**Kick-off: CNC wood lathe that also drills and mills**

Small joinery and turning workshops make legs, balusters and handles in batches of tens. They turn, drill and slot them on three machines and lose the register between set-ups. We want one CNC wood lathe that also drills and mills, run by one person. The owner maintains it with hand tools and catalogue spares. We will build ten a year.

**Work**
- Blanks up to 200 mm across, 950 mm long and 20 kg.
- The tool reaches the full length, and 100 mm above and below the work axis.
- Holes go right through work 40 mm thick.
- Cutting force up to 100 N at the tool, on any blank.
- The work can be held at any angle, turned slowly against the cutter, or turned at up to 300 rpm if it is no more than 80 mm across.
- Rapid travel along the work: 8 m/min.
- Holes within 0.3 mm of their place along the work.

**Room**
- No more than 2,700 mm long, 1,200 mm wide and 1,700 mm high, and no more than 300 kg.
- Work axis 950 to 1,250 mm above the floor.
- Blanks are loaded by hand from the front.

**Must fit**
- The workshops' chucks: M33 x 3.5 nose with the 34 mm register of DIN 800.
- Their tailstock tooling: Morse taper 2.
- A 400 V, 16 A five-pole socket, with a load of 3.3 kW, and a network lead to a computer.

**Surroundings and safety**
- Indoors, one shift a day, in fine wood dust and chips.
- EN 60204-1 and EN ISO 13850 apply. After an emergency stop everything stands still within 5 s, and nothing restarts until someone resets it.

We are a small machine builder with saws, lathes, mills, welding and an assembly floor. Local firms offer casting, forging, grinding, gear cutting, sheet metal work, moulding, printing, coating and circuit boards.

The designer's answer:

**What the largest blank asks**

A 200 mm blank, 950 mm long, in wood of 650 kg/m³ weighs π/4 × 0.2² × 0.95 × 650 = 19 kg, so the 20 kg limit is real. A cutting force of 100 N at its rim asks 100 × 0.1 = 10 N m of the work axis. The 80 mm work at 300 rpm asks only 4 N m. The tool needs 950 mm along the work, 200 mm of height, and a plunge from clear of the blank to just past the axis.

**Move the tool, from behind**

Moving the work past a fixed spindle keeps the tool stiff. But headstock, blank, tailstock and drive take about 2.0 m, and 950 mm of travel makes 2.9 m against the 2.7 m allowed. A gantry fits, but it puts a leg and a beam between the operator and the blank. I use one column behind the work, with the spindle pointing at it horizontally. The frame leaves front and top clear, and blanks go in from the front, through a guard that is still to be drawn.

The column rides across the bed on a saddle, and the saddle runs along the bed. Travels are 1,070 mm along, 250 mm across and 240 mm upright. The drill tip goes 25 mm past the axis, enough to break through 40 mm work.

**A bed without long machining**

A welded steel bed would need stress relief and milled rail seats 1.5 m long. Four 60 x 90 mm slotted aluminium beams, sawn and bolted, need neither. Two carry the headstock and tailstock, two the saddle. The slots also take rack, tray, stops and brackets. Straightness then depends on aligning the rails by hand at assembly.

The three linear axes and the tailstock run on size 20 profile rails. With the tool at its highest, 440 mm above the saddle's carriages, 100 N along the bed gives 44 N m. Over their 160 mm pitch that is 275 N, shared by two carriages rated 17.8 kN each.

**Rack along, screws across and up**

A 16 x 5 ball screw along the bed would turn at 1,600 rpm for 8 m/min. With a fixed and a floating bearing 1.2 m apart, its safe whirling limit is about 1,400 rpm. A thicker, steeper screw would work, but would lie open under the chips. I choose a module 1.5 rack, teeth down, on the inner face of the rear beam. A 24-tooth pinion on a 5:1 gearbox gives 8 m/min at 354 motor rpm. Half of the motor's 4.5 N m gives 2.25 × 5 / 0.018 = 625 N, say 590 N after losses. The price is about 0.1 mm of backlash at the teeth, besides the gearbox's own play.

The two shorter axes use 16 x 5 ball screws, which reach 3 m/min at 600 rpm. Across the bed, a third of 4.5 N m gives 1.5 × 2π / 0.005 = 1,880 N, taken as 1,600 N. In line with its screw, that motor would stand over 100 mm further out at the back, so it lies under the saddle and drives through a 1:1 belt. The upright axis has the 8.5 N m motor, good for 3,000 N.

**A column in plates**

A casting needs a pattern that ten columns a year do not repay, and a welded steel box is heavy to move. The column is milled from 6061 plate: 12 mm sides, face and cap on a 15 mm base. Dowels, each pair in a hole and a slot, fix the face to base and cap. The master rail on saddle and column lies against two dowels, so these pieces go back in line after dismantling.

**Turning and indexing**

A third of 8.5 N m is 2.8 N m, so the work axis needs a 4:1 reduction to reach 11 N m. An 8M belt alone, even with a 22-tooth pulley on the motor, would need one of 88 teeth and 224 mm on the shaft, on a headstock 184 mm wide. A planetary gearbox makes the reduction, and a 1:1 belt, 30 mm wide, carries it up to the shaft. The motor's torque holds the index.

The headstock is welded from laser-cut steel with 8 mm end walls. After welding, its foot is ground, and both bearing seats are faced and bored from that foot; this removes the welding distortion. Two sealed 6208 bearings carry a C45 shaft. The front one takes the tailstock's thrust and the rear one floats.

The tailstock stands on four carriages. Two clamps of 1,200 N each hold it, and shims under its uprights bring the centres level. Its quill moves 40 mm.

**Pieces for ten machines a year**

Nothing is cast or moulded to order. The covers of belts and column are 1.5 mm sheet, and the bent brackets 2 to 6 mm. The main plates of saddle and column are milled and powder coated with their seats masked. Motors, gearboxes, rails, ball screws, bearings, chains, spindle and all controls but one small interface board are bought. All four axis motors have the same 86 mm flange, in two lengths, which keeps the owner's spares few; the upright one's brake makes it a third kind.

**Leads and the stop circuit**

Three cable chains in series lead from the bed to the saddle, column and slide. Each axis motor, encoder and switch has a keyed in-line plug, so it can be changed without pulling cable. The cabinet hangs at the headstock end.

The stop button works through two channels. It drops the drives' supply and closes the upright axis's brake at once, brakes the spindle in 3 s and removes the inverter's torque after 4 s. Freeing the button starts nothing; the pause button resets the relay.

**Building and servicing it**

Bed and stand come first, then rails and rack, saddle, column, headstock, tailstock, cabinet and leads. The headstock is finished on the bench and bolted down whole. Each belt slides on together with its flanged pulley, because the other pulley has no flanges. With the belt guard off, the gearbox plate's four screws are reached from behind for tensioning.

**Check against the brief**

- Length 2,385 mm, width about 1,070 mm over clamp levers and cable bundle, height 1,585 mm: met without guard, to be checked with it.
- Mass 231 kg without guard, an estimate: to be weighed with it.
- Work axis at 1,110 mm: met. Front loading: met without guard, whose front must open for it.
- Blank length: met; the tool covers 1,070 mm and the centres open to 1,110 mm.
- Reach: met, 115 mm below the axis and 125 mm above.
- Through holes in 40 mm work: met, except within about 15 mm of either end, where the centres' points lie in the wood. Does the buyer need any there?
- 20 kg blank: met between centres; the shaft's 28 mm groove sees 5 MPa of bending and at most 8 MPa of shear, together 15 MPa, or 44 MPa with a threefold notch effect, against C45's fatigue strength of about 250 MPa.
- 100 N on a 200 mm blank: met for torque at slow speed, 10 N m against up to 8.5 × 4 = 34. At 150 rpm, losses eat the tenth between 10 and 11, so the motor's torque curve must set the top speed. Deflection is to be tested; 40 mm work, 950 mm long, itself bends 1.4 mm and needs a steady, not in the model yet.
- Any angle held: met for torque, by the same 34 N m; the play of gearbox and belt, felt at the rim, is to be tested.
- 300 rpm on 80 mm work: met, 4 N m against 5.5. Torque halves at this speed, so large blanks must turn slowly.
- 8 m/min: met.
- 0.3 mm hole position: to be tested; backlash at the rack takes 0.1 mm of it, and the gearbox's play some more. These and the rack's pitch error must be summed first.
- Nose: met, M33 x 3.5 with a 34 mm register. A chuck can unscrew when the axis reverses, so it needs a set screw into the groove, like the drive centre's. Morse socket: met for plain shanks, 64 mm long, and for those with a tang, 75 mm long. A socket 67 mm deep would stop the tangs, so it is 78 mm deep. With these shanks the quill stays 11 mm out, which leaves 29 mm of its travel, and the centres still open to 1,110 - 11 = 1,099 mm.
- Socket and network lead: met. Load: 2.2 kW spindle, 1 kW drive supply and 60 W controls make 3.26 kW before losses, which exceed the 0.04 kW left. The inverter is therefore set to give the spindle no more than 1.9 kW, at the cost of slower heavy cuts. With efficiencies taken as 95, 88 and 85%, the load is 1.9 / 0.95 + 1 / 0.88 + 0.06 / 0.85 = 3.21 kW. Only 3% below 3.3 kW, on assumed efficiencies, this isn't shown yet: to be measured at full output, and the inverter set lower if it is exceeded.
- Stop within 5 s, and both standards: to be tested; the work coasts to rest, since its drive loses power at once. For a 20 kg blank at 150 rpm that takes 0.1 × 15.7 / 5 = 0.31 N m of drag; with less, the work axis needs a brake.
- Hand tools and catalogue spares: met for guides, ball screws, belts, bearings and motors. The drive centre and the tailstock's feed screw, quill and brass cap also wear, and are our own pieces. Will the buyer take them as listed spares from our stock?
- Dust: the work shaft's bearings are sealed and the carriages have wipers, but the rack and the cross screw are uncovered and the column's rear window is open. All three need covers, and until then regular cleaning; life in dust is to be tested.

Other points remain. The slide's 12 kg puts 118 × 0.005 / 2π = 0.09 N m on its screw. With only the motor's detent torque and the wipers' drag to hold it without power, the slide could sink onto a hand. The upright motor therefore has a 4 N m brake that closes without power and adds 50 mm of height. The other axes have none. At its home position the tool faces the steel drive centre, so a program must move along the bed before a full plunge. The controller must be set to refuse it otherwise. The work zone has no enclosure, so safe running is missed. It needs a guard that holds back a thrown blank or a broken drill, and whose front stays locked until everything stands still; 130 mm of width and 69 kg are left for it. The strength of its panels, the way for the travelling column, the sensing of standstill and the lock's place in the stop circuit are still to be worked out. The model does not have the guard, and must not be released without it.

design.py (build123d, millimetres) builds the pieces and their assembly, and ends with product, the parts list, where each made piece names the folder of its shop programs. Part 1 of 6:

FILE: design.py
"""Four-axis CNC wood lathe, drill and mill with a travelling column.

The machine's X runs along the bed (y here), its Y is upright (z), its Z plunges across the bed (x), and A turns the work.
Heights count from the top of the bed, x from the work axis, y from the cabinet end of the bed.
"""
import math
from functools import cache
from itertools import accumulate

from build123d import *


PX, PY, PZ = Vector(1, 0, 0), Vector(0, 1, 0), Vector(0, 0, 1)
NX, NY, NZ = -PX, -PY, -PZ
BOTH = (-1, 1)

# ---- Screws and holes
PITCH = {3: 0.5, 4: 0.7, 5: 0.8, 6: 1, 8: 1.25, 10: 1.5, 12: 1.75}
CLEAR = {3: 3.4, 4: 4.5, 5: 5.5, 6: 6.6, 8: 9, 12: 13.5}
SINK_D = {5: 9.5, 6: 11, 8: 14, 12: 19}
HEAD_D = {3: 5.5, 4: 7, 5: 8.5, 6: 10, 8: 13, 10: 16, 12: 18}
KEY_AF = {3: 2.5, 4: 3, 5: 4, 6: 5, 8: 6, 10: 8, 12: 10}
LEAD_IN = 0.5
DOWEL_D, DOWEL_L, RAIL_PIN_L, RAIL_PIN_UP, CAP_DOWEL_UP = 5, 20, 12, 4, 7  # m6 pins in H7 holes
DOWEL_SLOT_W, DOWEL_SLOT = DOWEL_D + 0.02, 2  # the second pin of a pair finds a slot that points at the first
WASHER_T = 1.6

X_FIELD = (0, 1070)  # the working field
X_LIMIT, X_OVERRUN = 3, 5  # the limit dogs, and then the buffers, stand so far beyond each end of it
X_RANGE, Y_RANGE, Z_RANGE = (X_FIELD[0] - X_OVERRUN, X_FIELD[1] + X_OVERRUN), (-120, 120), (-150, 100)

# ---- Bed and stand: slot 10 aluminium profiles
BED_TOP = 780  # above the floor
BED_L = 2060
BEAM_W, BEAM_H = 60, 90
SLOT_W, SLOT_LIP, SLOT_DEEP, SLOT_ROOM, SLOT_PITCH = 10, 4.5, 13.5, 20, 45
PROFILE_WALL, PROFILE_R = 1.8, 3
TAIL_RAIL_XS, X_RAIL_XS = (110, -110), (-220, -610)
FRONT_X, REAR_X = TAIL_RAIL_XS[0], X_RAIL_XS[1]
BED_X0, BED_X1 = REAR_X - BEAM_W / 2, FRONT_X + BEAM_W / 2
SLOT_ZS = (-BEAM_H / 2 + SLOT_PITCH / 2, -BEAM_H / 2 - SLOT_PITCH / 2)
LEG_YS = (BEAM_W / 2, 950, BED_L - BEAM_W / 2)
LEG_L, TIE_Z = 630, -550
CROSS_YS = (280, 950, 1530)
LONG_L = BED_L - 2 * BEAM_W
TIE_L = FRONT_X - REAR_X - BEAM_W
POST_L = -BEAM_H - TIE_Z - BEAM_W / 2
STRETCHER_LS = [b - a - BEAM_W for a, b in zip(LEG_YS, LEG_YS[1:])]
FRONT_CROSS_L, REAR_CROSS_L = (a - b - BEAM_W for a, b in (TAIL_RAIL_XS, X_RAIL_XS))
ANGLE, GUSSET = (58, 36), (88, 60)  # corner brackets: leg, and its hole from the corner
ANGLE_W, ANGLE_T = 42, 6
CORNER_L, CORNER_H, CORNER_T = 160, 195, 5
CORNER_CORES = [(BEAM_W / 2, z) for z in SLOT_ZS]
CORNER_BEAM = [(y, z) for y in (80, 130) for z in SLOT_ZS]
CORNER_LEG = [(BEAM_W / 2, z) for z in (-120, -170)]
FOOT_D, FOOT_STUD = 80, 85
BEAM_THREAD, TIE_THREAD, FOOT_THREAD = 24, 30, 36
KEY_HOLE = 8  # for the key that tightens a connecting screw
END_BEAM_HOLES = [(-BEAM_W / 2, s * SLOT_PITCH / 2, x - BED_X0) for s in BOTH for x in TAIL_RAIL_XS + X_RAIL_XS]
LEG_HOLE = (BEAM_W / 2, 0, TIE_Z + BEAM_H + LEG_L)

# ---- Profile rails, size 20
RAIL_W, RAIL_H, RAIL_WAIST, RAIL_PITCH, RAIL_SINK = 20, 17.5, 14.6, 60, 8.5
CAR_H, CAR_GAP, CAR_W, CAR_L, CAR_STEEL, CAR_GRIP = 30, 4.6, 44, 77.5, 50.5, 6.5
CAR_HOLES = [(a * 18, b * 16) for a in BOTH for b in BOTH]
NIPPLE_Z = 23.5
X_RAIL, TAIL_RAIL, Z_RAIL, Y_RAIL = (1400, 24), (1520, 26), (590, 10), (450, 8)  # length, holes
X_RAIL_Y, TAIL_RAIL_Y, Z_RAIL_X, Y_RAIL_Z = 780, 1054, -460, 350  # their middles
BAR_W, BAR_T = 15, 5  # tapped bars in the slots under the long rails
GREASE_NIPPLE_D = 6  # thread, major diameter
GREASE_NIPPLE_DEEP = 5.5  # length of the thread
GREASE_NIPPLE_AF = 7  # hexagon, across flats
GREASE_NIPPLE_BODY = 3  # height of the hexagon
GREASE_NIPPLE_ANGLE = 0  # the head's lean from the thread's axis
GREASE_NIPPLE_Z = 3  # height at which the head's axis leaves the thread's
GREASE_NIPPLE_OUT = 0  # along the head's axis to its foot
GREASE_NIPPLE_HEAD = 6.5  # diameter of the head's bead, which the coupler grips

# ---- Motors (NEMA 34) and their planetary gearboxes
MOTOR_S, MOTOR_PILOT, MOTOR_FLANGE, MOTOR_SHAFT, MOTOR_SHAFT_L = 86, 73, 10, 14, 37
MOTOR_HOLES = [(a * 34.8, b * 34.8) for a in BOTH for b in BOTH]
LONG_STACK, SHORT_STACK, ENCODER_L, MOTOR_CAP_L = 104, 66, 16, 24
BRAKE_L = 50  # the Y motor's brake, between the motor and its encoder
GEAR_L, GEAR_D, GEAR_BLOCK, GEAR_SHAFT, GEAR_SHAFT_L = 92, 80, 30, 16, 45
X_RATIO, A_RATIO = 5, 4

# ---- X axis: rack on the rear beam's upper slot, where the play of its screws sets the backlash
MODULE, PINION_TEETH, BACKLASH = 1.5, 24, 0.1
RACK_Y0, RACK_L, RACK_W, RACK_H, RACK_TOP = 180, 1200, 20, 24, -13
RACK_X = REAR_X + BEAM_W / 2
RACK_HOLES = [(RACK_X + RACK_W, RACK_Y0 + 75 + 150 * k, SLOT_ZS[0]) for k in range(8)]
PINION_Z = RACK_TOP - RACK_H + MODULE - MODULE * PINION_TEETH / 2
X_GEAR_X, HANGER_T, HANGER_W = -533, 12, 110
HANGER_SCREWS = [(X_GEAR_X - HANGER_T / 2, y) for y in (-40, 0, 40)]
BUFFER_D, BUFFER_L, BUFFER_Z, STOP_W, STOP_H, STOP_T = 25, 60, 42, 85, 72, 6
STOP_XS = (X_RAIL_XS[0], -398)  # the near one stands beyond the Z chain's furthest reach

# ---- Saddle and Z axis; y from the saddle's middle
SADDLE_Y, SADDLE_X0, SADDLE_X1, SADDLE_W, SADDLE_T = 245, -765, -150, 240, 20
SADDLE_TOP = CAR_H + SADDLE_T
Z_RAIL_YS = (-80, 80)
SCREW_D, SCREW_LEAD, JOURNAL_L, SUPPORT_H, SUPPORT_GRIP = 16, 5, 42, 25, 32.5
Z_SHOULDER, Z_THREAD, Z_END = -722, 545, 36
Y_SHOULDER, Y_THREAD, Y_END = 503, 340, 20
FIXED_L, FIXED_COLLAR, SCREW_NUT_H = 25, 3, 8  # BK12: a collar stands out of each face, and the lock nut bears on it
FIXED_END = -FIXED_L - 2 * FIXED_COLLAR
SCREW_KEY_W, SCREW_KEY_L, SCREW_KEY_DEEP = 3, 14, 1.8
FIXED_HOLES = [(s * 23, z) for s in BOTH for z in (-9, -22)]
FLOAT_HOLES = [(s * 23, 4) for s in BOTH]
NUT_D, NUT_L, NUT_FLANGE, HOUSING_W = 28, 40, 10, 68
NUT_HOLES = [(19 * math.cos(math.radians(a)), 19 * math.sin(math.radians(a))) for a in (0, 45, 135, 180, 225, 315)]
HOUSING_HOLES = [(s * 27, z) for s in BOTH for z in (10, 30)]
Z_SCREW_Z = SADDLE_TOP + SUPPORT_H
Z_BELT = dict(pitch=5, teeth=24, length=375, width=15, depth=2.1, land=0.57, back=1.2)  # HTD 5M
A_BELT = dict(pitch=8, teeth=28, length=536, width=30, depth=3.4, land=0.69, back=1.9)  # HTD 8M
Z_CENTRES, A_CENTRES = ((b["length"] - b["pitch"] * b["teeth"]) / 2 for b in (Z_BELT, A_BELT))
PULLEY_HUB, PULLEY_FLANGE = 8, 1.5
Z_MOTOR_Z = Z_SCREW_Z - Z_CENTRES
END_T, END_W, END_Z0, END_Z1, Z_COVER_DEEP = 10, 170, -120, 107, 30
END_X, END_SLOT = SADDLE_X0 - END_T, 7.5
END_SCREWS = [(y, CAR_H + SADDLE_T / 2) for y in (-65, -35, 35, 65)]
Z_COVER_SCREWS = [(s * 68, z) for s in BOTH for z in (-103, 90)]
TENSION = 4  # slot travel for tightening a belt
COVER_T = 1.5
SADDLE_SPARE_HOLES = [(x, 105) for x in (-337, -291)]

# ---- Column and Y axis; x from the column's middle, y from the saddle's
COLUMN_X, COLUMN_W, PLATE_T = -433, 200, 12
RISER_T, BASE_T = 15, 15
BASE_Z = SADDLE_TOP + CAR_H + RISER_T
BASE_TOP = BASE_Z + BASE_T
FOOT_Y, FACE_Y, KNEE_Z, COLUMN_TOP, LEAN = -135, 55, 210, 598, 15
FACE_OUT = FACE_Y + PLATE_T
SIDE_X = (COLUMN_W - PLATE_T) / 2
Z_CAR_XS, Y_RAIL_XS, Y_CAR_STEP = (-60, 60), (-70, 70), 81
Y_SCREW_Y = FACE_Y - SUPPORT_H
CAP_Y0, CAP_Y1 = -15, 76
CAP_TOP = COLUMN_TOP + PLATE_T
RISER_XS, RISER_DOWEL_XS, FACE_DOWEL_XS = (-25, 25), (-60, 60), (-70, 70)
BASE_SPARE_HOLES = [(10, 110), (60, 110), (80, 110), (92, 98)]
SIDE_FOOT_YS, FACE_FOOT_XS, FACE_SCREW_ZS = (-100, 15), (-45, 45), (150, 290, 380, 550)
CAP_SCREW_YS = (1, FACE_Y + PLATE_T / 2)
FACE_SLOT_W, OVERRUN = 74, 2  # the slot's ends back up the Y buffers
WINDOW = [(-75, 150), (23, 150), (23, 555), (-5, 555), (-75, 294)]
WINDOW_COVER = [(-110, 130), (43, 130), (43, 583), (-17, 583), (-110, 236)]
WINDOW_SCREWS = [(12, 572), (-51, 418), (33, 418), (33, 266), (-90, 266), (-30, 140)]
COVER_Z0, COVER_LOW_Z, COVER_MID_Z, COVER_TOP_Y = 88, 135, 378, -22
SPINDLE_Z, SLIDE_X0, SLIDE_X1, SLIDE_H, SPACER_L, SPACER_T = 335, -97, 213, 164, 175, 6
SLIDE_Y = FACE_OUT + CAR_H
SPINDLE_FACE_X, SPINDLE_AXIS, SPINDLE_FOOT = 221, 47, 12
SPINDLE_Y = SLIDE_Y + PLATE_T + SPACER_T + SPINDLE_AXIS
SPINDLE_BOLTS = [(x, SPINDLE_Z + s * 50) for x in (73, 95, 171, 193) for s in BOTH]
NOSE_D, NOSE_L, COLLET_END, DRILL_TIP = 77, 46, 86, 137  # along the spindle from its body's front
SPINDLE_BOX_H, SPINDLE_PLUG_X, SPINDLE_PLUG_Z, SPINDLE_PLUG_L = 22, 57, -182, 50
COLLET_L, COLLET_NUT_L, COLLET_TAPER, DRILL_D, DRILL_L, DRILL_FLUTES = 34, 20, 0.28, 6, 82, 44  # ER25; DIN 6537

# ---- Cable chains. still: links at each end that never bend; bars: the share of a link that its outer and inner bar cover;
# floors: the side on which each end is bolted down; bend: where the bend begins, and the sag or sweep after it; back: degrees of back-bend
X_CHAIN = dict(width=92, height=35, pitch=42, radius=80, links=41, still=(19, 1), bars=(0.5, 0.5), floors=(-1, 1), bend=(800, 20), back=16)
Z_CHAIN = dict(width=38, height=20, pitch=24, radius=62, links=26, still=(5, 1), bars=(0.9, 0.6), floors=(-1, -1), bend=(215, 240), back=8)
Y_CHAIN = dict(width=40, height=25, pitch=36, radius=80, links=19, still=(3, 3), bars=(0.9, 0.5), floors=(-1, -1), bend=(240, 260), back=8)
CHAIN_WALL, CHAIN_BAR, CHAIN_LIFT = 4, 2, 1
TRAY_L, TRAY_W, TRAY_H, TRAY_Z, TRAY_T, TRAY_SLOT_PITCH, TRAY_SKIRT = 1880, 152, 36, -290, 2, 80, 80
TRAY_EARS = [(LEG_YS[0], (-240, -214)), (LEG_YS[1], (-240, -214)), (CROSS_YS[2], SLOT_ZS)]
TRAY_SCREWS = [(y, z) for y, zs in TRAY_EARS for z in zs]
X_CHAIN_X, X_CHAIN_Y0, X_CHAIN_Y1, X_CHAIN_OPENS, X_CHAIN_SEAT = -718, 294, 450, 10, 8
Z_CHAIN_Y, Z_CHAIN_X0, Z_CHAIN_X1, Z_CHAIN_SAG = -197, -620, -596, 45
Y_CHAIN_X, Y_CHAIN_Z0, Y_CHAIN_Z1, Y_CHAIN_LEAN = -139, 215, 270, 7
BRACKET_T, ARM_X0, ARM_X1, ARM_Y0, ARM_Y1, ARM_Z0, ARM_Z1 = 3, -183, -123, -218, -105, 203, 272
ARM_SCREWS = [(-85, z) for z in (214, 246)]
SHELF_X0, SHELF_X1, SHELF_Y0, SHELF_T = -640, -345, -222, 2
SHELF_SCREWS = [(x, CAR_H + 8) for x in (-560, -400)]
X_BRACKET_SCREWS = [(X_CHAIN_X + s * 30, CAR_H + SADDLE_T / 2) for s in BOTH]
Y_PLATE_SCREWS = [(x, 294) for x in (-70, -37)]

# ---- Home and limit switches
SENSOR_L, SENSOR_GAP, SENSOR_NUT_H = 60, 1, 4  # the gap is set by the thread; they sense 2 mm off steel and aluminium alike
X_SENSOR, Z_SENSOR, DOG_TOP, DOG_W = (-268, -48), (-40, 47), -8, 24
Y_SENSORS = [(33, SPINDLE_Z + Y_RANGE[0] - 15), (33, SPINDLE_Z + Y_RANGE[1] + 15)]
A_DOG_R = 22
SLEEVE_H, Z_SLEEVE_H, SMALL_STOP_D, LARGE_STOP_D, Z_STOP_Y = 20, 12, 18, 24, 33  # end stops

# ---- Clips and in-line couplings of the leads
MOTOR_COUPLING, SWITCH_COUPLING = (15, 48, 6), (10, 44, 3.5)  # width, length with their boots, cable
COUPLING_BODY = 25
GUARD_CLIP, PAIR_CLIP, SWITCH_CLIP, CLIP_T = 7, 13, 3.5, 1.5
EDGE_CLIP_XS, EDGE_CLIP_Z = (-640, -590, -540), 36  # the X motor's leads, along the saddle's edge
LANE_Y, LANE_HOLE_X, LANE_HOLE_D, LANE_CLIP_XS = -50, -698, 13, (-645, -570, -500, -440, -335)  # the X switch's lead, between the Z carriages and their stops

# ---- Headstock and A axis
CENTRE_Z = 330
HEAD_L, HEAD_W, HEAD_H, HEAD_FOOT_W = 270, 184, 451, 280
HEAD_FOOT_PLATE, HEAD_FOOT_STOCK = 12, 0.5  # the underside is ground flat after welding
HEAD_FOOT_T = HEAD_FOOT_PLATE - HEAD_FOOT_STOCK
FOOT_PIN_HOLE = (TAIL_RAIL_XS[0], 162)
WALL_T, SIDE_T, LID_T = 8, 4, 4
NOSE_FLARE_Z, DRIVE_FLARE_Z, TOE_Z = 245, 118, 30
FOOT_BOLTS = [(x, y) for x in TAIL_RAIL_XS for y in (BEAM_W / 2, 76, HEAD_L / 2, HEAD_L - 76, HEAD_L - BEAM_W / 2)]
LID_XS, LUG_X, LID_LAP = (-65, 0, 65), 81, 1.5
BEARING_BORE, BEARING_D, BEARING_W = 40, 80, 18  # 6208
FLANGE_D, FLANGE_T, BOSS_D, BOSS_L, SEAT_DEEP, FLANGE_CIRCLE = 130, 8, 96, 22, 17, 113
FLANGE_HOLES = [(FLANGE_CIRCLE / 2 * math.cos(math.radians(a)), FLANGE_CIRCLE / 2 * math.sin(math.radians(a))) for a in range(0, 360, 60)]
SPOT_D, SPOT_DEEP = FLANGE_D + 1, 1  # the housings' seats, faced after welding
FRONT_BEARING_Y, REAR_BEARING_Y = HEAD_L - SPOT_DEEP - SEAT_DEEP, SPOT_DEEP + SEAT_DEEP - BEARING_W - 1  # the rear one floats
SHOULDER_Y = FRONT_BEARING_Y + BEARING_W
NOSE_COVER_L, NOSE_SPIGOT, SEAL_D, SEAL_W = 19, 7.4, 62, 8
SHAFT_D, SHAFT_COLLAR_D, SHAFT_END_D, SHAFT_END_Y, SHAFT_STEP_Y, SHAFT_NOSE_Y = 45, 48, 30, -55, -12, 345
NOSE_THREAD, NOSE_PITCH, NOSE_THREAD_L, FLATS_L, FLATS_AF = 33, 3.5, 32, 17, 41  # M33 x 3.5 wood lathe nose
REGISTER_D, REGISTER_L, REGISTER_PLAY = 34, 9, 0.04  # DIN 800: the plain register behind the thread centres what is screwed on
NOSE_GROOVE_D, NOSE_GROOVE_L = 28, 7  # a set screw in the thread's relief keeps the drive centre on when A reverses
NOSE_THREAD_Y, DRIVER_SCREW_Z = SHAFT_NOSE_Y + REGISTER_L + NOSE_GROOVE_L, REGISTER_L + NOSE_GROOVE_L / 2
KEY_W, KEY_L, KEY_DEEP = 8, 32, 4
DRIVER_D, DRIVER_L, DRIVER_NECK, DRIVER_HEX, DRIVER_AF, DRIVER_BORE_L = 47, 60, 5, 26, 42, 40
SPUR_H, SPUR_W, SPUR_ANGLE, SPUR_GAP_D, POINT_D, POINT_L, POINT_SUNK = 5, 3, 30, 31, 6, 20, 10
SPUR_BEVEL = SPUR_H * math.tan(math.radians(SPUR_ANGLE))
A_GEAR_Y, A_GEAR_Z, GEAR_PLATE_T, GEAR_PLATE_W, GEAR_PLATE_H = -65, CENTRE_Z - A_CENTRES, 12, 132, 104
A_POSTS = [(a * 55, A_GEAR_Z + b * 36) for a in BOTH for b in BOTH]
POST_AF, POST_STUD, POST_RELIEF, POST_THREAD, POST_SINK_D, POST_SINK = 17, 9, (6.2, 2), 16, 16, 7
A_PULLEY_Y = A_GEAR_Y + GEAR_PLATE_T - 1
GUARD_Y, GUARD_Z0, GUARD_Z1, GUARD_LAP, GUARD_SIDE_ZS, GUARD_TOP_SCREWS = -67, 120, 426, 25, (145, 270, 396), [(-42, 442), (42, 442)]
GUARD_FLOOR_SCREWS = [(s * 60, GUARD_Z0 - 13) for s in BOTH]
BOX_X, BOX_W, BOX_BASE_H, BOX_H, BOX_WAY_Z, BOX_WAY_D = -18, 72, 29, 52, 15, 12
STOP_BOX, BUTTON_BOX, BUTTON_PITCH = (62, 68), (161, 128), 30  # middle along y, length

# ---- Tailstock
TAIL_Y, TAIL_W, TAIL_L, TAIL_BASE_T, TAIL_CAR_Y = 1690, 270, 200, 15, 60
TAIL_TOP = CAR_H + TAIL_BASE_T
REAR_CLAMP_Y, CLAMP_EAR_W, CLAMP_EAR_Y = -115, 50, -128  # the rear rail's clamp sits under an ear, where its lever has room
SHIM_T = 0.5  # changed for a thicker or thinner one to bring the centres level
UPRIGHT_Z = TAIL_TOP + SHIM_T
UPRIGHT_T, UPRIGHT_W, UPRIGHT_R, UPRIGHT_YS, UPRIGHT_BOLT_X = 20, 140, 40, (-90, 10), 50
WEB_T, WEB_TOP, WEB_ZS = 15, 285, (90, 240)
BARREL_D, BARREL_Y0, BARREL_FLANGE_D, BARREL_FLANGE_T, END_CAP_T = 45, -95, 76, 10, 15
BARREL_Y1 = UPRIGHT_YS[1] + UPRIGHT_T + BARREL_FLANGE_T
BARREL_HOLES = [(a * 21.5, b * 21.5) for a in BOTH for b in BOTH]
QUILL_D, QUILL_Y0, QUILL_L, QUILL_NUT_L, QUILL_TRAVEL, QUILL_KEY_Y, QUILL_LOCK_Y = 25, -115, 130, 24, 40, -55, -35
MORSE_D, MORSE_TAPER, MORSE_L, SHANK_L = 17.78, 0.04995, 78, 64  # Morse taper 2, DIN 228: the socket's depth, which also takes shanks with a tang, 75 long, and the plain shank's length
FEED_Y0, FEED_COLLAR_L, FEED_JOURNAL, FEED_Y1 = QUILL_Y0 + SHANK_L, 8, 10, 80
EJECT = 3  # wound back so much further, the feed screw pushes the centre out of its taper
LIVE_L = 75

# ---- Cabinet; from the middle of its back wall
CAB_X, CAB_Y, CAB_Z = -448, -10, -285
CAB_W, CAB_H, CAB_DEEP, CAB_LIP, CAB_GUTTER, CAB_T = 600, 800, 280, 30, 12, 1.5
FOAM_W, FOAM_T = 14, 9  # squeezed by 28% on the gutter's edge
DOOR_W, DOOR_H, DOOR_Y, DOOR_RIM = 596, 796, -300, 15
HINGE_X, HINGE_Y, HINGE_PIN, HINGE_T, HINGE_PLAY, DOOR_OPEN = 289, -291, 5, 6, 1.5, 115
LOCKS = [(-248, s * 289) for s in BOTH]
CAB_BOLTS = [(x, z - CAB_Z) for x in (-102, 255) for z in (SLOT_ZS[0], TIE_Z)]
FRAME_EARTH = (REAR_X - CAB_X, -358)  # a bolt of its own into the rear leg
LUG_T, LUG_L, LUG_BARREL, STUD_FLANGE = 1, 18.4, 5.6, 1  # earth lugs and their studs
GLANDS = [(-150, -100), (-150, -140), (-150, -180), (-150, -220), (-105, -140), (-105, -180), (-105, -220), (-165, -290)]
NETWORK = (-100, -100)
VENTS, VENT_D, FAN_HOLES = [(-115, -290), (-115, 290)], 112, [(a * 52.5, b * 52.5) for a in BOTH for b in BOTH]
PANEL_W, PANEL_H, PANEL_T, PANEL_STAND = 500, 700, 6, 20  # back plate and all on it
PANEL_POSTS = [(a * 235, b * 335) for a in BOTH for b in BOTH]
INVERTER, FILTER, SUPPLY, DRIVE, CONTROLLER = (126, 186, 160), (50, 150, 80), (250, 127, 63), (53, 150, 97), (170, 110, 35)
RESISTOR, RESISTOR_AT = (165, 40, 25), (-60, -140)
INVERTER_AT, FILTER_AT, SUPPLY_AT, CONTROLLER_AT = (165, 205), (60, 205), (-110, 225), (150, -10)
DRIVES_AT = [(-200 + 70 * k, 0) for k in range(4)]
DIN_L, DIN_AT = 440, (-20, -240)
DIN_UNITS = {"Terminal row": (-190, 70, 50, 42), "Isolating breaker": (-116, 72, 85, 70), "Contactor": (-55, 45, 78, 86), "Safety relay": (-7, 45, 99, 114),
             "Control supply": (48, 53, 90, 55), "Control breaker": (90, 18, 85, 70), "Supply breaker": (110, 18, 85, 70),
             "Drive fuses": (145, 41, 62, 58)}  # place on the rail, width, height, depth
BOARD_W, BOARD_H, BOARD_T, BOARD_AT, BOARD_STAND = 130, 80, 1.6, (160, -135), 10
BOARD_HOLES = [(a * (BOARD_W / 2 - 5), b * (BOARD_H / 2 - 5)) for a in BOTH for b in BOTH] + [(0, s * 12) for s in BOTH]
BOARD_EDGE_Y = BOARD_H / 2 - 7  # its terminals: the inputs along the lower edge, supply and outputs along the upper
BOARD_SENSOR_XS, BOARD_BUTTONS_X, BOARD_SUPPLY_X, BOARD_OUTPUT_X = [-45 + 17 * k for k in range(5)], 42.5, -50, 0
BOARD_BRAKE_XS = (25, 45)  # on the upper edge: the Y brake's feed, and its pair with the drive's brake output
PLUG_AT, PLUG_D = (-900, -470), 60  # the mains plug on the floor


# ======================================================================== Features
def facing(way, points, along=None):
    """A place at each point, with z along way."""
    return [Plane(p, x_dir=along, z_dir=way).location for p in points]


def on_x(x, pairs):
    return [Vector(x, y, z) for y, z in pairs]


def on_y(y, pairs):
    return [Vector(x, y, z) for x, z in pairs]


def on_z(z, pairs):
    return [Vector(x, y, z) for x, y in pairs]


def about(centres, pairs):
    """A pattern repeated about each centre."""
    return [(u + a, v + b) for u, v in centres for a, b in pairs]


def block(x0, x1, y0, y1, z0, z1, mode=Mode.ADD):
    with Locations(((x0 + x1) / 2, (y0 + y1) / 2, (z0 + z1) / 2)):
        Box(abs(x1 - x0), abs(y1 - y0), abs(z1 - z0), mode=mode)


def boss(points, way, d, length):
    with Locations(*facing(way, points)):
        Cylinder(d / 2, length, align=(Align.CENTER, Align.CENTER, Align.MIN))


def bore(points, way, d, depth):
    """Holes in a face that looks along way."""
    with Locations(*facing(way, points)):
        Cylinder(d / 2, depth, align=(Align.CENTER, Align.CENTER, Align.MAX), mode=Mode.SUBTRACT)


def tap(points, way, size, depth):
    """Blind threads, drilled three pitches deeper."""
    bore(points, way, size, depth)
    bore(points, way, round(size - PITCH[size] + 0.001, 1), depth + 3 * PITCH[size])


def ream(points, way, depth):
    """Blind dowel holes, drilled a little deeper."""
    bore(points, way, DOWEL_D, depth)
    bore(points, way, DOWEL_D - 0.2, depth + 1.5)


def dowel_slots(points, way, depth):
    """Along x."""
    with BuildSketch(*[Plane(p, PX, way) for p in points]) as slots:
        SlotCenterToCenter(DOWEL_SLOT, DOWEL_SLOT_W)
    extrude(slots.sketch, amount=depth, dir=-way, mode=Mode.SUBTRACT)


def sink(points, way, size, thickness, depth):
    """Counterbored holes for cap screws."""
    bore(points, way, CLEAR[size], thickness)
    bore(points, way, SINK_D[size], depth)


def lead_in(points, way, d):
    with Locations(*facing(way, points)):
        Cone(d / 2 - LEAD_IN, d / 2 + LEAD_IN, 2 * LEAD_IN, align=(Align.CENTER, Align.CENTER, Align.MAX), mode=Mode.SUBTRACT)


def outline(points, radius=0):
    """A polygon with its corners rounded."""
    face = Face(Wire.make_polygon(points))
    face = face if face.normal_at().Z > 0 else -face
    return face.fillet_2d(radius, face.vertices()) if radius else face


def plate(plane, face, thickness, mode=Mode.ADD):
    extrude(plane * face, amount=abs(thickness), dir=plane.z_dir * math.copysign(1, thickness), mode=mode)


def across_x(x):
    return Plane.YZ.offset(x)


def across_y(y):
    """Drawn in x and z; a thickness counts toward -y."""
    return Plane.XZ.offset(-y)


def across_z(z):
    return Plane.XY.offset(z)


def oblong(u0, u1, v0, v1, radius=0):
    return outline([(u0, v0), (u1, v0), (u1, v1), (u0, v1)], radius)


def turn(profile, mode=Mode.ADD):
    """Revolves (diameter, z) points about z."""
    revolve(Plane.XZ * outline([(d / 2, z) for d, z in profile]), Axis.Z, mode=mode)


def folded(points, t):
    """Section of bent sheet: points run along one face, the metal lies to their left, the inside radius is t."""
    line = [Vector(p) for p in points]
    left = [PZ.cross((b - a).normalized()) for a, b in zip(line, line[1:])]
    other = [p + (m + n) * (t / (1 + m.dot(n))) for p, m, n in zip(line, left[:1] + left, left + left[-1:])]
    face = outline(line + other[::-1])
    for p, q, m, n in zip(line[1:], other[1:], left, left[1:]):
        inner, outer = (q, p) if m.cross(n).Z > 0 else (p, q)
        for corner, radius in ((inner, t), (outer, 2 * t)):
            face = face.fillet_2d(radius, [face.vertices().sort_by_distance(corner)[0]])
    return face


def keyed_bore(d, key, z0, z1):
    """A bore with its keyway toward +x."""
    bore([(0, 0, z1)], PZ, d, z1 - z0)
    block(0, d / 2 + key * 0.45, -key / 2, key / 2, z0, z1, Mode.SUBTRACT)


def fitted_key(d, key, z0, z1):
    block(0, d / 2 + key * 0.4, -key / 2, key / 2, z0, z1)


def rail_holes(rail):
    return [RAIL_PITCH * (k - (rail[1] - 1) / 2) for k in range(rail[1])]


def slope_y(z):
    """The column's leaning edge at a height."""
    return FOOT_Y + (z - KNEE_Z) * math.tan(math.radians(LEAN))


# ======================================================================== Standard parts
@cache
def make_cap_screw(d, length, head=None):
    head = head or d
    with BuildPart() as screw:
        turn([(0, -length), (0.8 * d, -length), (d, 0.1 * d - length), (d, 0), (HEAD_D[d], 0), (HEAD_D[d], 0.9 * head), (0.9 * HEAD_D[d], head), (0, head)])
        with BuildSketch(across_z(head)):
            RegularPolygon(KEY_AF[d] / 2, 6, major_radius=False)
        extrude(amount=-0.55 * head, mode=Mode.SUBTRACT)
    return screw.part


@cache
def make_dowel(length):
    with BuildPart() as dowel:
        turn([(0, 0), (DOWEL_D - 1, 0), (DOWEL_D, LEAD_IN), (DOWEL_D, length - LEAD_IN), (DOWEL_D - 1, length), (0, length)])
    return dowel.part


@cache
def make_button_screw(d, length):
    with BuildPart() as screw:
        head = {4: 7.6, 5: 9.5, 6: 10.5}[d]
        turn([(0, -length), (0.8 * d, -length), (d, 0.1 * d - length), (d, 0), (head, 0), (head, 0.08 * d), (0.85 * head, 0.3 * d), (0.48 * head, 0.55 * d), (0, 0.55 * d)])
        with BuildSketch(across_z(0.55 * d)):
            RegularPolygon(0.31 * d, 6, major_radius=False)
        extrude(amount=-0.35 * d, mode=Mode.SUBTRACT)
    return screw.part


@cache
def make_set_screw(d, length, dog=0):
    with BuildPart() as screw:
        point = 2 * d / 3
        turn([(0, -length), (point, -length), *([(point, dog - length)] if dog else []), (d, dog + d / 6 - length), (d, 0), (0, 0)])
        with BuildSketch():
            RegularPolygon(d / 4, 6, major_radius=False)
        extrude(amount=-0.4 * d, mode=Mode.SUBTRACT)
    return screw.part


@cache
def make_connecting_screw(d, length):
    """Its flat head lies in a profile's slot, its neck between the lips."""
    with BuildPart() as screw:
        neck = min(d, SLOT_W - 0.4)
        turn([(0, -length), (0.8 * d, -length), (d, 0.1 * d - length), (d, -SLOT_LIP - 0.5), (neck, -SLOT_LIP), (neck, 0), (19, 0), (19, 3), (14, 5), (0, 5)])
        with BuildSketch(across_z(5)):
            RegularPolygon(3, 6, major_radius=False)
        extrude(amount=-4.5, mode=Mode.SUBTRACT)
    return screw.part


@cache
def make_hexagon(d, flats, height):
    """Nuts and tapped standoffs."""
    with BuildPart() as nut:
        with BuildSketch():
            RegularPolygon(flats / 2, 6, major_radius=False)
            Circle(d / 2, mode=Mode.SUBTRACT)
        extrude(amount=height)
    return nut.part


@cache
def make_ring(inside, outside, height):
    """Washers, spacers and clips."""
    with BuildPart() as ring:
        turn([(inside, 0), (outside, 0), (outside, height), (inside, height)])
    return ring.part


@cache
def make_stud_standoff(d, flats, height, stud):
    with BuildPart() as standoff:
        with BuildSketch():
            RegularPolygon(flats / 2, 6, major_radius=False)
        extrude(amount=height)
        boss([(0, 0, 0)], NZ, d, stud)
        bore([(0, 0, height)], PZ, d, 2.4 * d)
    return standoff.part


@cache
def make_slot_nut(d):
    with BuildPart() as nut:
        half = [(4.85, 1.8), (4.85, 0), (7.5, 0), (7.5, -5), (5, -7.5)]
        plate(across_x(-10), outline(half + [(-y, z) for y, z in half[::-1]]), 20)
        bore([(0, 0, 1.8)], PZ, d, 9.3)
    return nut.part


@cache
def make_corner_bracket(size):
    leg, hole = size
    with BuildPart() as bracket:
        plate(across_y(ANGLE_W / 2), outline([(0, 0), (leg, 0), (leg, ANGLE_T), (ANGLE_T, leg), (0, leg)]), ANGLE_W)
        block(ANGLE_T, leg, 4 - ANGLE_W / 2, ANGLE_W / 2 - 4, ANGLE_T, leg, Mode.SUBTRACT)
        bore([(hole, 0, ANGLE_T)], PZ, CLEAR[8], ANGLE_T)
        bore([(ANGLE_T, 0, hole)], PX, CLEAR[8], ANGLE_T)
    return bracket.part


def make_levelling_foot():
    with BuildPart() as foot:
        turn([(0, 0), (FOOT_D, 0), (FOOT_D, 6), (30, 20), (19, 20), (19, 30), (12, 30), (12, FOOT_STUD), (0, FOOT_STUD)])
    return foot.part


def rail_section(play=0):
    w, n, h = RAIL_W / 2 + play, RAIL_WAIST / 2 + play, RAIL_H
    half = [(w, 0), (w, h * 0.45), (n, h * 0.58), (n, h * 0.68), (w, h * 0.8), (w, h * 0.95 + play), (w - h * 0.05, h + play)]
    return outline(half + [(-y, z) for y, z in half[::-1]])


def make_rail(size):
    with BuildPart() as rail:
        plate(across_x(-size[0] / 2), rail_section(), size[0])
        holes = [(x, 0, RAIL_H) for x in rail_holes(size)]
        bore(holes, PZ, 6, RAIL_H)
        bore(holes, PZ, SINK_D[5], RAIL_SINK)
    return rail.part


@cache
def make_rail_cap():
    with BuildPart() as cap:
        turn([(0, 0), (SINK_D[5], 0), (SINK_D[5], -2.4), (7.5, -2.4), (7.5, -1), (0, -1)])
    return cap.part


@cache
def make_carriage():
    with BuildPart() as carriage:
        block(-CAR_STEEL / 2, CAR_STEEL / 2, -CAR_W / 2, CAR_W / 2, CAR_GAP, CAR_H)
        chamfer(carriage.edges().filter_by(Axis.X).group_by(Axis.Z)[-1], 0.6)
        plate(across_x(-CAR_L / 2), rail_section(0.05), CAR_L, Mode.SUBTRACT)
        bore(on_z(CAR_H, CAR_HOLES), PZ, 5, 6.5)
    return carriage.part


@cache
def make_carriage_ends(nipple=False):
    """Ball returns with their wipers."""
    with BuildPart() as ends:
        for s in BOTH:
            plate(across_x(s * CAR_STEEL / 2), oblong(0.5 - CAR_W / 2, CAR_W / 2 - 0.5, CAR_GAP, CAR_H - 1, 2), s * (CAR_L - CAR_STEEL) / 2)
        plate(across_x(-CAR_L / 2), rail_section(0.15), CAR_L, Mode.SUBTRACT)
        if nipple:
            bore([(CAR_L / 2, 0, NIPPLE_Z)], PX, 6, 7)
    return ends.part


def make_grease_nipple_nipple():
    lean = math.radians(GREASE_NIPPLE_ANGLE)
    along = (math.sin(lean), 0, math.cos(lean))
    with BuildPart() as nipple:
        Cylinder(GREASE_NIPPLE_D / 2, GREASE_NIPPLE_DEEP, align=(Align.CENTER, Align.CENTER, Align.MAX))
        chamfer(nipple.edges().group_by(Axis.Z)[0], 0.6)
        with BuildSketch():
            RegularPolygon(GREASE_NIPPLE_AF / 2, 6, major_radius=False, rotation=30)  # a flat faces +x
        extrude(amount=GREASE_NIPPLE_BODY)
        with BuildSketch(Plane(origin=(0, 0, GREASE_NIPPLE_Z), x_dir=(along[2], 0, -along[0]), z_dir=(0, -1, 0))):  # half the head
            f = GREASE_NIPPLE_OUT
            Polygon((0, 0), (3, 0), (3, f), (2.45, f + 1.4), (2.45, f + 2.8), (GREASE_NIPPLE_HEAD / 2, f + 3.8), (GREASE_NIPPLE_HEAD / 2, f + 4.9), (1.6, f + 7.5), (0, f + 7.5), align=None)
        revolve(axis=Axis((0, 0, GREASE_NIPPLE_Z), along))
        with Locations(Plane(origin=(0, 0, GREASE_NIPPLE_Z), x_dir=(along[2], 0, -along[0]), z_dir=along).offset(GREASE_NIPPLE_OUT + 7.5)):
            Cylinder(1, 1, mode=Mode.SUBTRACT)
            with Locations((0, 0, -0.9)):
                Sphere(0.9)  # the ball that closes it
        with Locations((0, 0, -GREASE_NIPPLE_DEEP)):
            Cylinder(1.25, GREASE_NIPPLE_DEEP + GREASE_NIPPLE_Z, align=(Align.CENTER, Align.CENTER, Align.MIN), mode=Mode.SUBTRACT)
    return nipple.part


def motor_section(grow=0):
    """Square, with its corners relieved for the bolts."""
    s, n = MOTOR_S / 2 + grow, 27.5 + grow
    quarter = [(s, n - 3), (s - 3, n), (n + 3, n), (n, n + 3), (n, s - 3), (n - 3, s)]
    return outline([p for a, b in ((1, 0), (0, 1), (-1, 0), (0, -1)) for p in [(a * x - b * y, b * x + a * y) for x, y in quarter]], 2)


def motor_flange():
    return oblong(-MOTOR_S / 2, MOTOR_S / 2, -MOTOR_S / 2, MOTOR_S / 2, 5)


def rotor_profile(stack, play):
    return [(0, 2), (17 + play, 2), (17 + play, play / 2 - 14), (52 + play, play / 2 - 14), (52 + play, 12 - stack - play / 2),
            (12 + play, 12 - stack - play / 2), (12 + play, 2 - stack - play / 2), (0, 2 - stack - play / 2)]


@cache
def make_motor(stack):
    """The flange's face on z = 0, the shaft toward +z, the leads toward -y."""
    with BuildPart() as motor:
        plate(Plane.XY, motor_flange(), -MOTOR_FLANGE)
        plate(Plane.XY, motor_section(), -stack)
        boss([(0, 0, 0)], PZ, MOTOR_PILOT - 0.05, 2)
        bore(on_z(0, MOTOR_HOLES), PZ, 6.5, MOTOR_FLANGE)
        turn(rotor_profile(stack, 0.1), Mode.SUBTRACT)
    return motor.part


@cache
def make_rotor(stack):
    with BuildPart() as rotor:
        turn(rotor_profile(stack, 0))
        turn([(0, 2), (MOTOR_SHAFT, 2), (MOTOR_SHAFT, MOTOR_SHAFT_L - LEAD_IN), (MOTOR_SHAFT - 2 * LEAD_IN, MOTOR_SHAFT_L), (0, MOTOR_SHAFT_L)])
        fitted_key(MOTOR_SHAFT, 5, 10, MOTOR_SHAFT_L - 2)
    return rotor.part


@cache
def make_encoder():
    """The encoder's own housing, between the motor and its rear cap."""
    with BuildPart() as encoder:
        plate(Plane.XY, motor_section(0.6), -ENCODER_L)
        bore([(0, 0, -ENCODER_L)], NZ, 66, ENCODER_L - 3)
    return encoder.part


def make_motor_brake():
    """Closed by springs, opened by 24 V."""
    with BuildPart() as brake:
        plate(Plane.XY, motor_section(), -BRAKE_L)
    return brake.part


@cache
def make_motor_cap():
    with BuildPart() as cap:
        plate(Plane.XY, motor_section(), -MOTOR_CAP_L)
        chamfer(cap.edges().group_by(Axis.Z)[0], 1.5)
        bore([(0, 0, 0)], PZ, 66, MOTOR_CAP_L - 4)
        bore([(0, 0, -MOTOR_CAP_L)], NZ, 58, 1)
        boss(on_z(-MOTOR_CAP_L, [(a * 20, b * 35.5) for a in BOTH for b in BOTH]), NZ, 6, 1)
        plate(across_y(-MOTOR_S / 2 - 0.6), oblong(-16, 16, -18, ENCODER_L - 2, 3), 8)  # lead outlet
        block(-16, 16, -MOTOR_S / 2 - 1, -MOTOR_S / 2 + 1, -15, -1)
    return cap.part


def carrier_profile(play):
    return [(0, 2), (25 + play, 2), (25 + play, play / 2 - 28), (60 + play, play / 2 - 28), (60 + play, -48 - play / 2), (0, -48 - play / 2)]


def sun_profile(play):
    return [(0, -48.2 + play), (36 + play, -48.2 + play), (36 + play, -62 - play / 2), (30 + play, -62 - play / 2), (30 + play, 4 - GEAR_L - 10 * play), (0, 4 - GEAR_L - 10 * play)]


@cache
def make_gearbox():
    """The output face on z = 0; the motor sits on its back."""
    with BuildPart() as gearbox:
        plate(Plane.XY, motor_flange(), -MOTOR_FLANGE)
        boss([(0, 0, 0)], NZ, GEAR_D, GEAR_L)
        plate(across_z(-GEAR_L), motor_flange(), GEAR_BLOCK)
        boss([(0, 0, 0)], PZ, MOTOR_PILOT - 0.05, 2)
        bore(on_z(0, MOTOR_HOLES), PZ, 6.5, MOTOR_FLANGE)
        bore(on_z(-GEAR_L, MOTOR_HOLES), NZ, 6, GEAR_BLOCK)
        bore([(0, 0, -GEAR_L)], NZ, MOTOR_PILOT, 3)
        turn(carrier_profile(0.1), Mode.SUBTRACT)
        turn(sun_profile(0.1), Mode.SUBTRACT)
    return gearbox.part


@cache
def make_gearbox_output():
    with BuildPart() as output:
        turn(carrier_profile(0))
        turn([(0, 2), (GEAR_SHAFT, 2), (GEAR_SHAFT, GEAR_SHAFT_L - LEAD_IN), (GEAR_SHAFT - 2 * LEAD_IN, GEAR_SHAFT_L), (0, GEAR_SHAFT_L)])
        fitted_key(GEAR_SHAFT, 5, 10, GEAR_SHAFT_L - 2)
    return output.part


@cache
def make_gearbox_input():
    with BuildPart() as sun:
        turn(sun_profile(0))
        keyed_bore(MOTOR_SHAFT, 5, -GEAR_L, MOTOR_SHAFT_L - GEAR_L + 1)
    return sun.part


def make_rack():
    """Drawn in the bed's frame, with a tooth gap over the pinion."""
    step, flank, tips = math.pi * MODULE, math.tan(math.radians(20)), RACK_TOP - RACK_H
    mouth, floor = step / 4 + MODULE * flank, step / 4 - 1.25 * MODULE * flank
    gaps = [y for k in range(-20, 260) if RACK_Y0 + 2 < (y := SADDLE_Y + k * step) < RACK_Y0 + RACK_L - 2]
    teeth = [p for y in gaps for p in ((y - mouth, tips), (y - floor, tips + 2.25 * MODULE), (y + floor, tips + 2.25 * MODULE), (y + mouth, tips))]
    with BuildPart() as rack:
        plate(across_x(RACK_X), outline([(RACK_Y0, RACK_TOP), (RACK_Y0, tips), *teeth, (RACK_Y0 + RACK_L, tips), (RACK_Y0 + RACK_L, RACK_TOP)]), RACK_W)
        sink(RACK_HOLES, PX, 6, RACK_W, 7)
    return rack.part


def make_pinion():
    pitch_r = MODULE * PINION_TEETH / 2
    base_r = pitch_r * math.cos(math.radians(20))
    roll = lambda r: math.tan(a := math.acos(min(base_r / r, 1))) - a
    radii = [pitch_r - 1.25 * MODULE, *(base_r + (pitch_r + MODULE - base_r) * k / 5 for k in range(6))]
    flank = [(r, (math.pi * MODULE / 2 - BACKLASH) / 2 / pitch_r + roll(pitch_r) - roll(r)) for r in radii]
    tooth = [(r, -a) for r, a in flank] + flank[::-1]
    with BuildPart() as pinion:
        boss([(0, 0, 0)], PZ, 30, 12)
        plate(across_z(12), outline([(r * math.cos(t := a + k * math.tau / PINION_TEETH), r * math.sin(t)) for k in range(PINION_TEETH) for r, a in tooth]), 18)
        keyed_bore(GEAR_SHAFT, 5, 0, 30)
        bore([(15, 0, 6)], PX, 5, 7)
    return pinion.part


def pitch_radius(belt):
    return belt["pitch"] * belt["teeth"] / math.tau


def pulley_length(belt):
    return PULLEY_HUB + 2 * PULLEY_FLANGE + belt["width"] + 2


def make_pulley(belt, d, key, hub, flanges=True, dog=False):
    """The hub's end on z = 0; its set screw bears on the key, toward +x. One pulley of each pair has no flanges, so that the belt slides onto it."""
    r, top = pitch_radius(belt) - belt["land"], pulley_length(belt)
    with BuildPart() as pulley:
        with BuildSketch(across_z(PULLEY_HUB)):
            Circle(r)
            with PolarLocations(r, belt["teeth"]):
                SlotOverall(2 * belt["depth"] + 0.3, 0.66 * belt["pitch"], mode=Mode.SUBTRACT)
        extrude(amount=top - PULLEY_HUB)
        if flanges:
            boss([(0, 0, PULLEY_HUB), (0, 0, top - PULLEY_FLANGE)], PZ, 2 * r + belt["pitch"], PULLEY_FLANGE)
        boss([(0, 0, 0)], PZ, hub, PULLEY_HUB)
        keyed_bore(d, key, 0, top)
        bore([(hub / 2, 0, PULLEY_HUB / 2)], PX, 5, hub / 2 - d / 2 + 1)
        if dog:
            bore([(A_DOG_R, 0, top)], PZ, 4, 12)
    return pulley.part


def make_belt(belt):
    """Round two equal pulleys, at the origin and along +x."""
    r, p = pitch_radius(belt), belt["pitch"]
    centres = (belt["length"] - p * belt["teeth"]) / 2
    with BuildPart() as loop:
        with BuildSketch(across_z(-belt["width"] / 2)):
            with Locations((centres / 2, 0)):
                SlotCenterToCenter(centres, 2 * (r + belt["back"]))
                SlotCenterToCenter(centres, 2 * (r - belt["land"]), mode=Mode.SUBTRACT)
            with Locations(*[(x, s * (r - belt["land"] - 0.25 * p)) for s in BOTH for k in range(3, int(centres / p) - 2) for x in [k * p]]):
                Circle(0.3 * p)
        extrude(amount=belt["width"])
    return loop.part


def make_ball_screw(thread, end):
    """The shoulder for the fixed support on z = 0."""
    track = [p for k in range(1, int(thread / SCREW_LEAD) - 1) for z in [k * SCREW_LEAD] for p in ((SCREW_D, z), (SCREW_D - 2.4, z + 1.6), (SCREW_D, z + 3.2))]
    with BuildPart() as screw:
        turn([(0, -JOURNAL_L - end), (9, -JOURNAL_L - end), (10, LEAD_IN - JOURNAL_L - end), (10, -JOURNAL_L), (12, -JOURNAL_L), (12, 0), (SCREW_D, 0), *track,
              (SCREW_D, thread), (10, thread), (10, thread + 8), (9.6, thread + 8), (9.6, thread + 9.1), (10, thread + 9.1), (10, thread + 11), (0, thread + 11)])
        with BuildSketch(across_x(5 - SCREW_KEY_DEEP)):
            with Locations((0, -JOURNAL_L - end / 2)):
                SlotOverall(SCREW_KEY_L, SCREW_KEY_W, rotation=90)
        extrude(amount=SCREW_KEY_W, mode=Mode.SUBTRACT)
    return screw.part


def make_screw_key():
    """It goes in after the lock nut, which could not pass it."""
    with BuildPart() as key:
        with BuildSketch(across_x(5 - SCREW_KEY_DEEP)):
            SlotOverall(SCREW_KEY_L, SCREW_KEY_W, rotation=90)
        extrude(amount=SCREW_KEY_W)
    return key.part


@cache
def make_ball_nut():
    with BuildPart() as nut:
        turn([(SCREW_D + 0.1, -NUT_FLANGE), (48, -NUT_FLANGE), (48, 0), (NUT_D - 0.02, 0), (NUT_D - 0.02, NUT_L - 1), (NUT_D - 2, NUT_L), (SCREW_D + 0.1, NUT_L)])
        block(-30, 30, -20, 20, -NUT_FLANGE, NUT_L, Mode.INTERSECT)
        bore(on_z(0, NUT_HOLES), PZ, CLEAR[5], NUT_FLANGE)
    return nut.part


def support_section():
    top = SUPPORT_GRIP - SUPPORT_H
    return outline([(-30, -SUPPORT_H), (30, -SUPPORT_H), (30, top), (17, top), (17, 18), (-17, 18), (-17, top), (-30, top)])


def paired_races(play):
    """Inner rings, balls and spacers of two 7001 angular-contact bearings."""
    d, ball, e = 16.5 + play, 23 + play, play / 2
    return [(12, FIXED_END), (d, FIXED_END), (d, -22 - e), (ball, -22 - e), (ball, -17 + e), (d, -17 + e), (d, -14 - e), (ball, -14 - e), (ball, -9 + e), (d, -9 + e), (d, 0), (12, 0)]


@cache
def make_fixed_support():
    with BuildPart() as support:
        plate(across_z(-FIXED_COLLAR), support_section(), -FIXED_L)
        turn(paired_races(0.06), Mode.SUBTRACT)
        bore([(0, 0, 0)], PZ, 13, -FIXED_END)
        bore(on_y(SUPPORT_GRIP - SUPPORT_H, FIXED_HOLES), PY, CLEAR[6], SUPPORT_GRIP)
    return support.part


@cache
def make_fixed_races():
    with BuildPart() as races:
        turn(paired_races(0))
    return races.part


@cache
def make_floating_support():
    with BuildPart() as support:
        plate(across_z(-6), support_section(), 20)
        bore([(0, 0, 14)], PZ, 20.06, 20)
        bore([(0, 0, 14)], PZ, 26, 6)
        bore([(0, 0, -6)], NZ, 26, 6)
        bore(on_y(SUPPORT_GRIP - SUPPORT_H, FLOAT_HOLES), PY, CLEAR[6], SUPPORT_GRIP)
    return support.part

def make_coupling_hub(d, key):
    """Its back on z = 0, its two jaws toward +z."""
    with BuildPart() as hub:
        boss([(0, 0, 0)], PZ, 40, 33)
        for angle in (22.5, 202.5):
            plate(across_z(17).rotated((0, 0, angle)), outline([(0, 0), (40, 0), (20, 40), (40 * math.cos(math.radians(135)), 40 * math.sin(math.radians(135)))]), 16, Mode.SUBTRACT)
        bore([(0, 0, 33)], PZ, 24, 16)
        keyed_bore(d, key, 0, 17)
        bore([(20, 0, 8)], PX, 5, 21 - d / 2)
    return hub.part


def make_coupling_spider():
    with BuildPart() as spider:
        boss([(0, 0, 0)], PZ, 39, 16)
        for angle in range(0, 360, 90):
            plate(Plane.XY.rotated((0, 0, angle)), outline([(0, 0), *((40, s * 40 * math.tan(math.radians(22.5))) for s in BOTH)]), 16, Mode.SUBTRACT)
        boss([(0, 0, 0)], PZ, 23.5, 16)
        bore([(0, 0, 16)], PZ, 18.5, 16)
    return spider.part


def make_circlip():
    with BuildPart() as clip:
        turn([(9.6, 0), (13, 0), (13, 1), (9.6, 1)])
        block(0, 7, -1, 1, 0, 1, Mode.SUBTRACT)
    return clip.part


def make_buffer():
    with BuildPart() as buffer:
        turn([(0, -14), (8, -14), (8, 0), (BUFFER_D, 0), (BUFFER_D, BUFFER_L - 3), (BUFFER_D - 6, BUFFER_L), (0, BUFFER_L)])
    return buffer.part


@cache
def make_sensor():
    """Its face on z = 0."""
    with BuildPart() as sensor:
        turn([(0, 0), (7, 0), (8, LEAD_IN), (8, SENSOR_L), (0, SENSOR_L)])
    return sensor.part


@cache
def make_gland():
    with BuildPart() as gland:
        turn([(13, -9), (20, -9), (20, 0), (21, 0), (21, 10), (24, 10), (24, 22), (18, 27), (13, 27)])
        for z, height in ((0, 6), (11, 9)):
            with BuildSketch(across_z(z)):
                RegularPolygon(12.5, 6, major_radius=False)
                Circle(8, mode=Mode.SUBTRACT)
            extrude(amount=height)
    return gland.part


def clip_loop(d):
    """How far a P-clip's loop lies from its screw, and from the face that it sits on."""
    return d / 2 + 7.5, d / 2 + 0.8


@cache
def make_cable_clip(d):
    """A P-clip: its screw hole at the origin, its loop along y."""
    reach, rise = clip_loop(d)
    with BuildPart() as clip:
        block(-6, reach, -6, 6, 0, CLIP_T)
        boss([(reach, -6, rise)], PY, 2 * rise, 12)
        bore([(reach, 6, rise)], PY, d, 12)
        bore([(0, 0, CLIP_T)], PZ, 5.3, CLIP_T)
    return clip.part


@cache
def make_lead_coupling(size):
    """A keyed plug latched in its socket, with a dust boot on each."""
    width, length, cable = size
    with BuildPart() as coupling:
        block(-width / 2, width / 2, -width / 2, width / 2 - 3, -COUPLING_BODY / 2, COUPLING_BODY / 2)
        block(-2, 2, 0, width / 2, -8, 4)  # latch
        turn([(0, -length / 2), (cable + 1.5, -length / 2), (width - 2, -COUPLING_BODY / 2), (width - 2, COUPLING_BODY / 2), (cable + 1.5, length / 2), (0, length / 2)])
        for way in (NZ, PZ):
            bore([way * (length / 2)], way, cable, (length - COUPLING_BODY) / 2)
    return coupling.part


@cache
def make_cable_tie(bundle):
    with BuildPart() as tie:
        turn([(bundle, -2.4), (bundle + 2.6, -2.4), (bundle + 2.6, 2.4), (bundle, 2.4)])
        block(bundle / 2 + 0.2, bundle / 2 + 5.8, -4, 4, -3.95, 3.95)
    return tie.part


def make_earth_stud():
    with BuildPart() as stud:
        turn([(0, 0), (7.5, 0), (7.5, STUD_FLANGE), (5.4, STUD_FLANGE), (5.4, 2), (6, 2), (6, 11.4), (4.8, 12), (0, 12)])
    return stud.part


@cache
def make_earth_lug():
    """Its wire leaves along +x."""
    with BuildPart() as lug:
        boss([(0, 0, 0)], PZ, 12, LUG_T)
        block(0, 12.8, -2.4, 2.4, 0, LUG_T)
        boss([(LUG_L, 0, LUG_BARREL / 2)], NX, LUG_BARREL, 6.2)
        bore([(LUG_L, 0, LUG_BARREL / 2)], PX, LUG_BARREL - 2 * LUG_T, 6.2)
        bore([(0, 0, LUG_T)], PZ, 6.4, LUG_T)
    return lug.part


def make_clamping_lever():
    """The tip of its M8 stud on z = 0."""
    with BuildPart() as lever:
        turn([(0, 0), (7, 0), (8, LEAD_IN), (8, 32), (13, 32), (13, 38), (18, 39), (18, 58), (14, 61), (0, 61)])
        plate(across_y(4), outline([(0, 46), (63, 62), (63, 69), (0, 58)], 2), 8)
    return lever.part


def chain_holes(chain):
    return [s * (chain["width"] / 2 - CHAIN_WALL - 7) for s in BOTH]


def chain_floor(chain):
    """From the pins to the face that an end link is screwed to."""
    return chain["height"] / 2 + CHAIN_LIFT
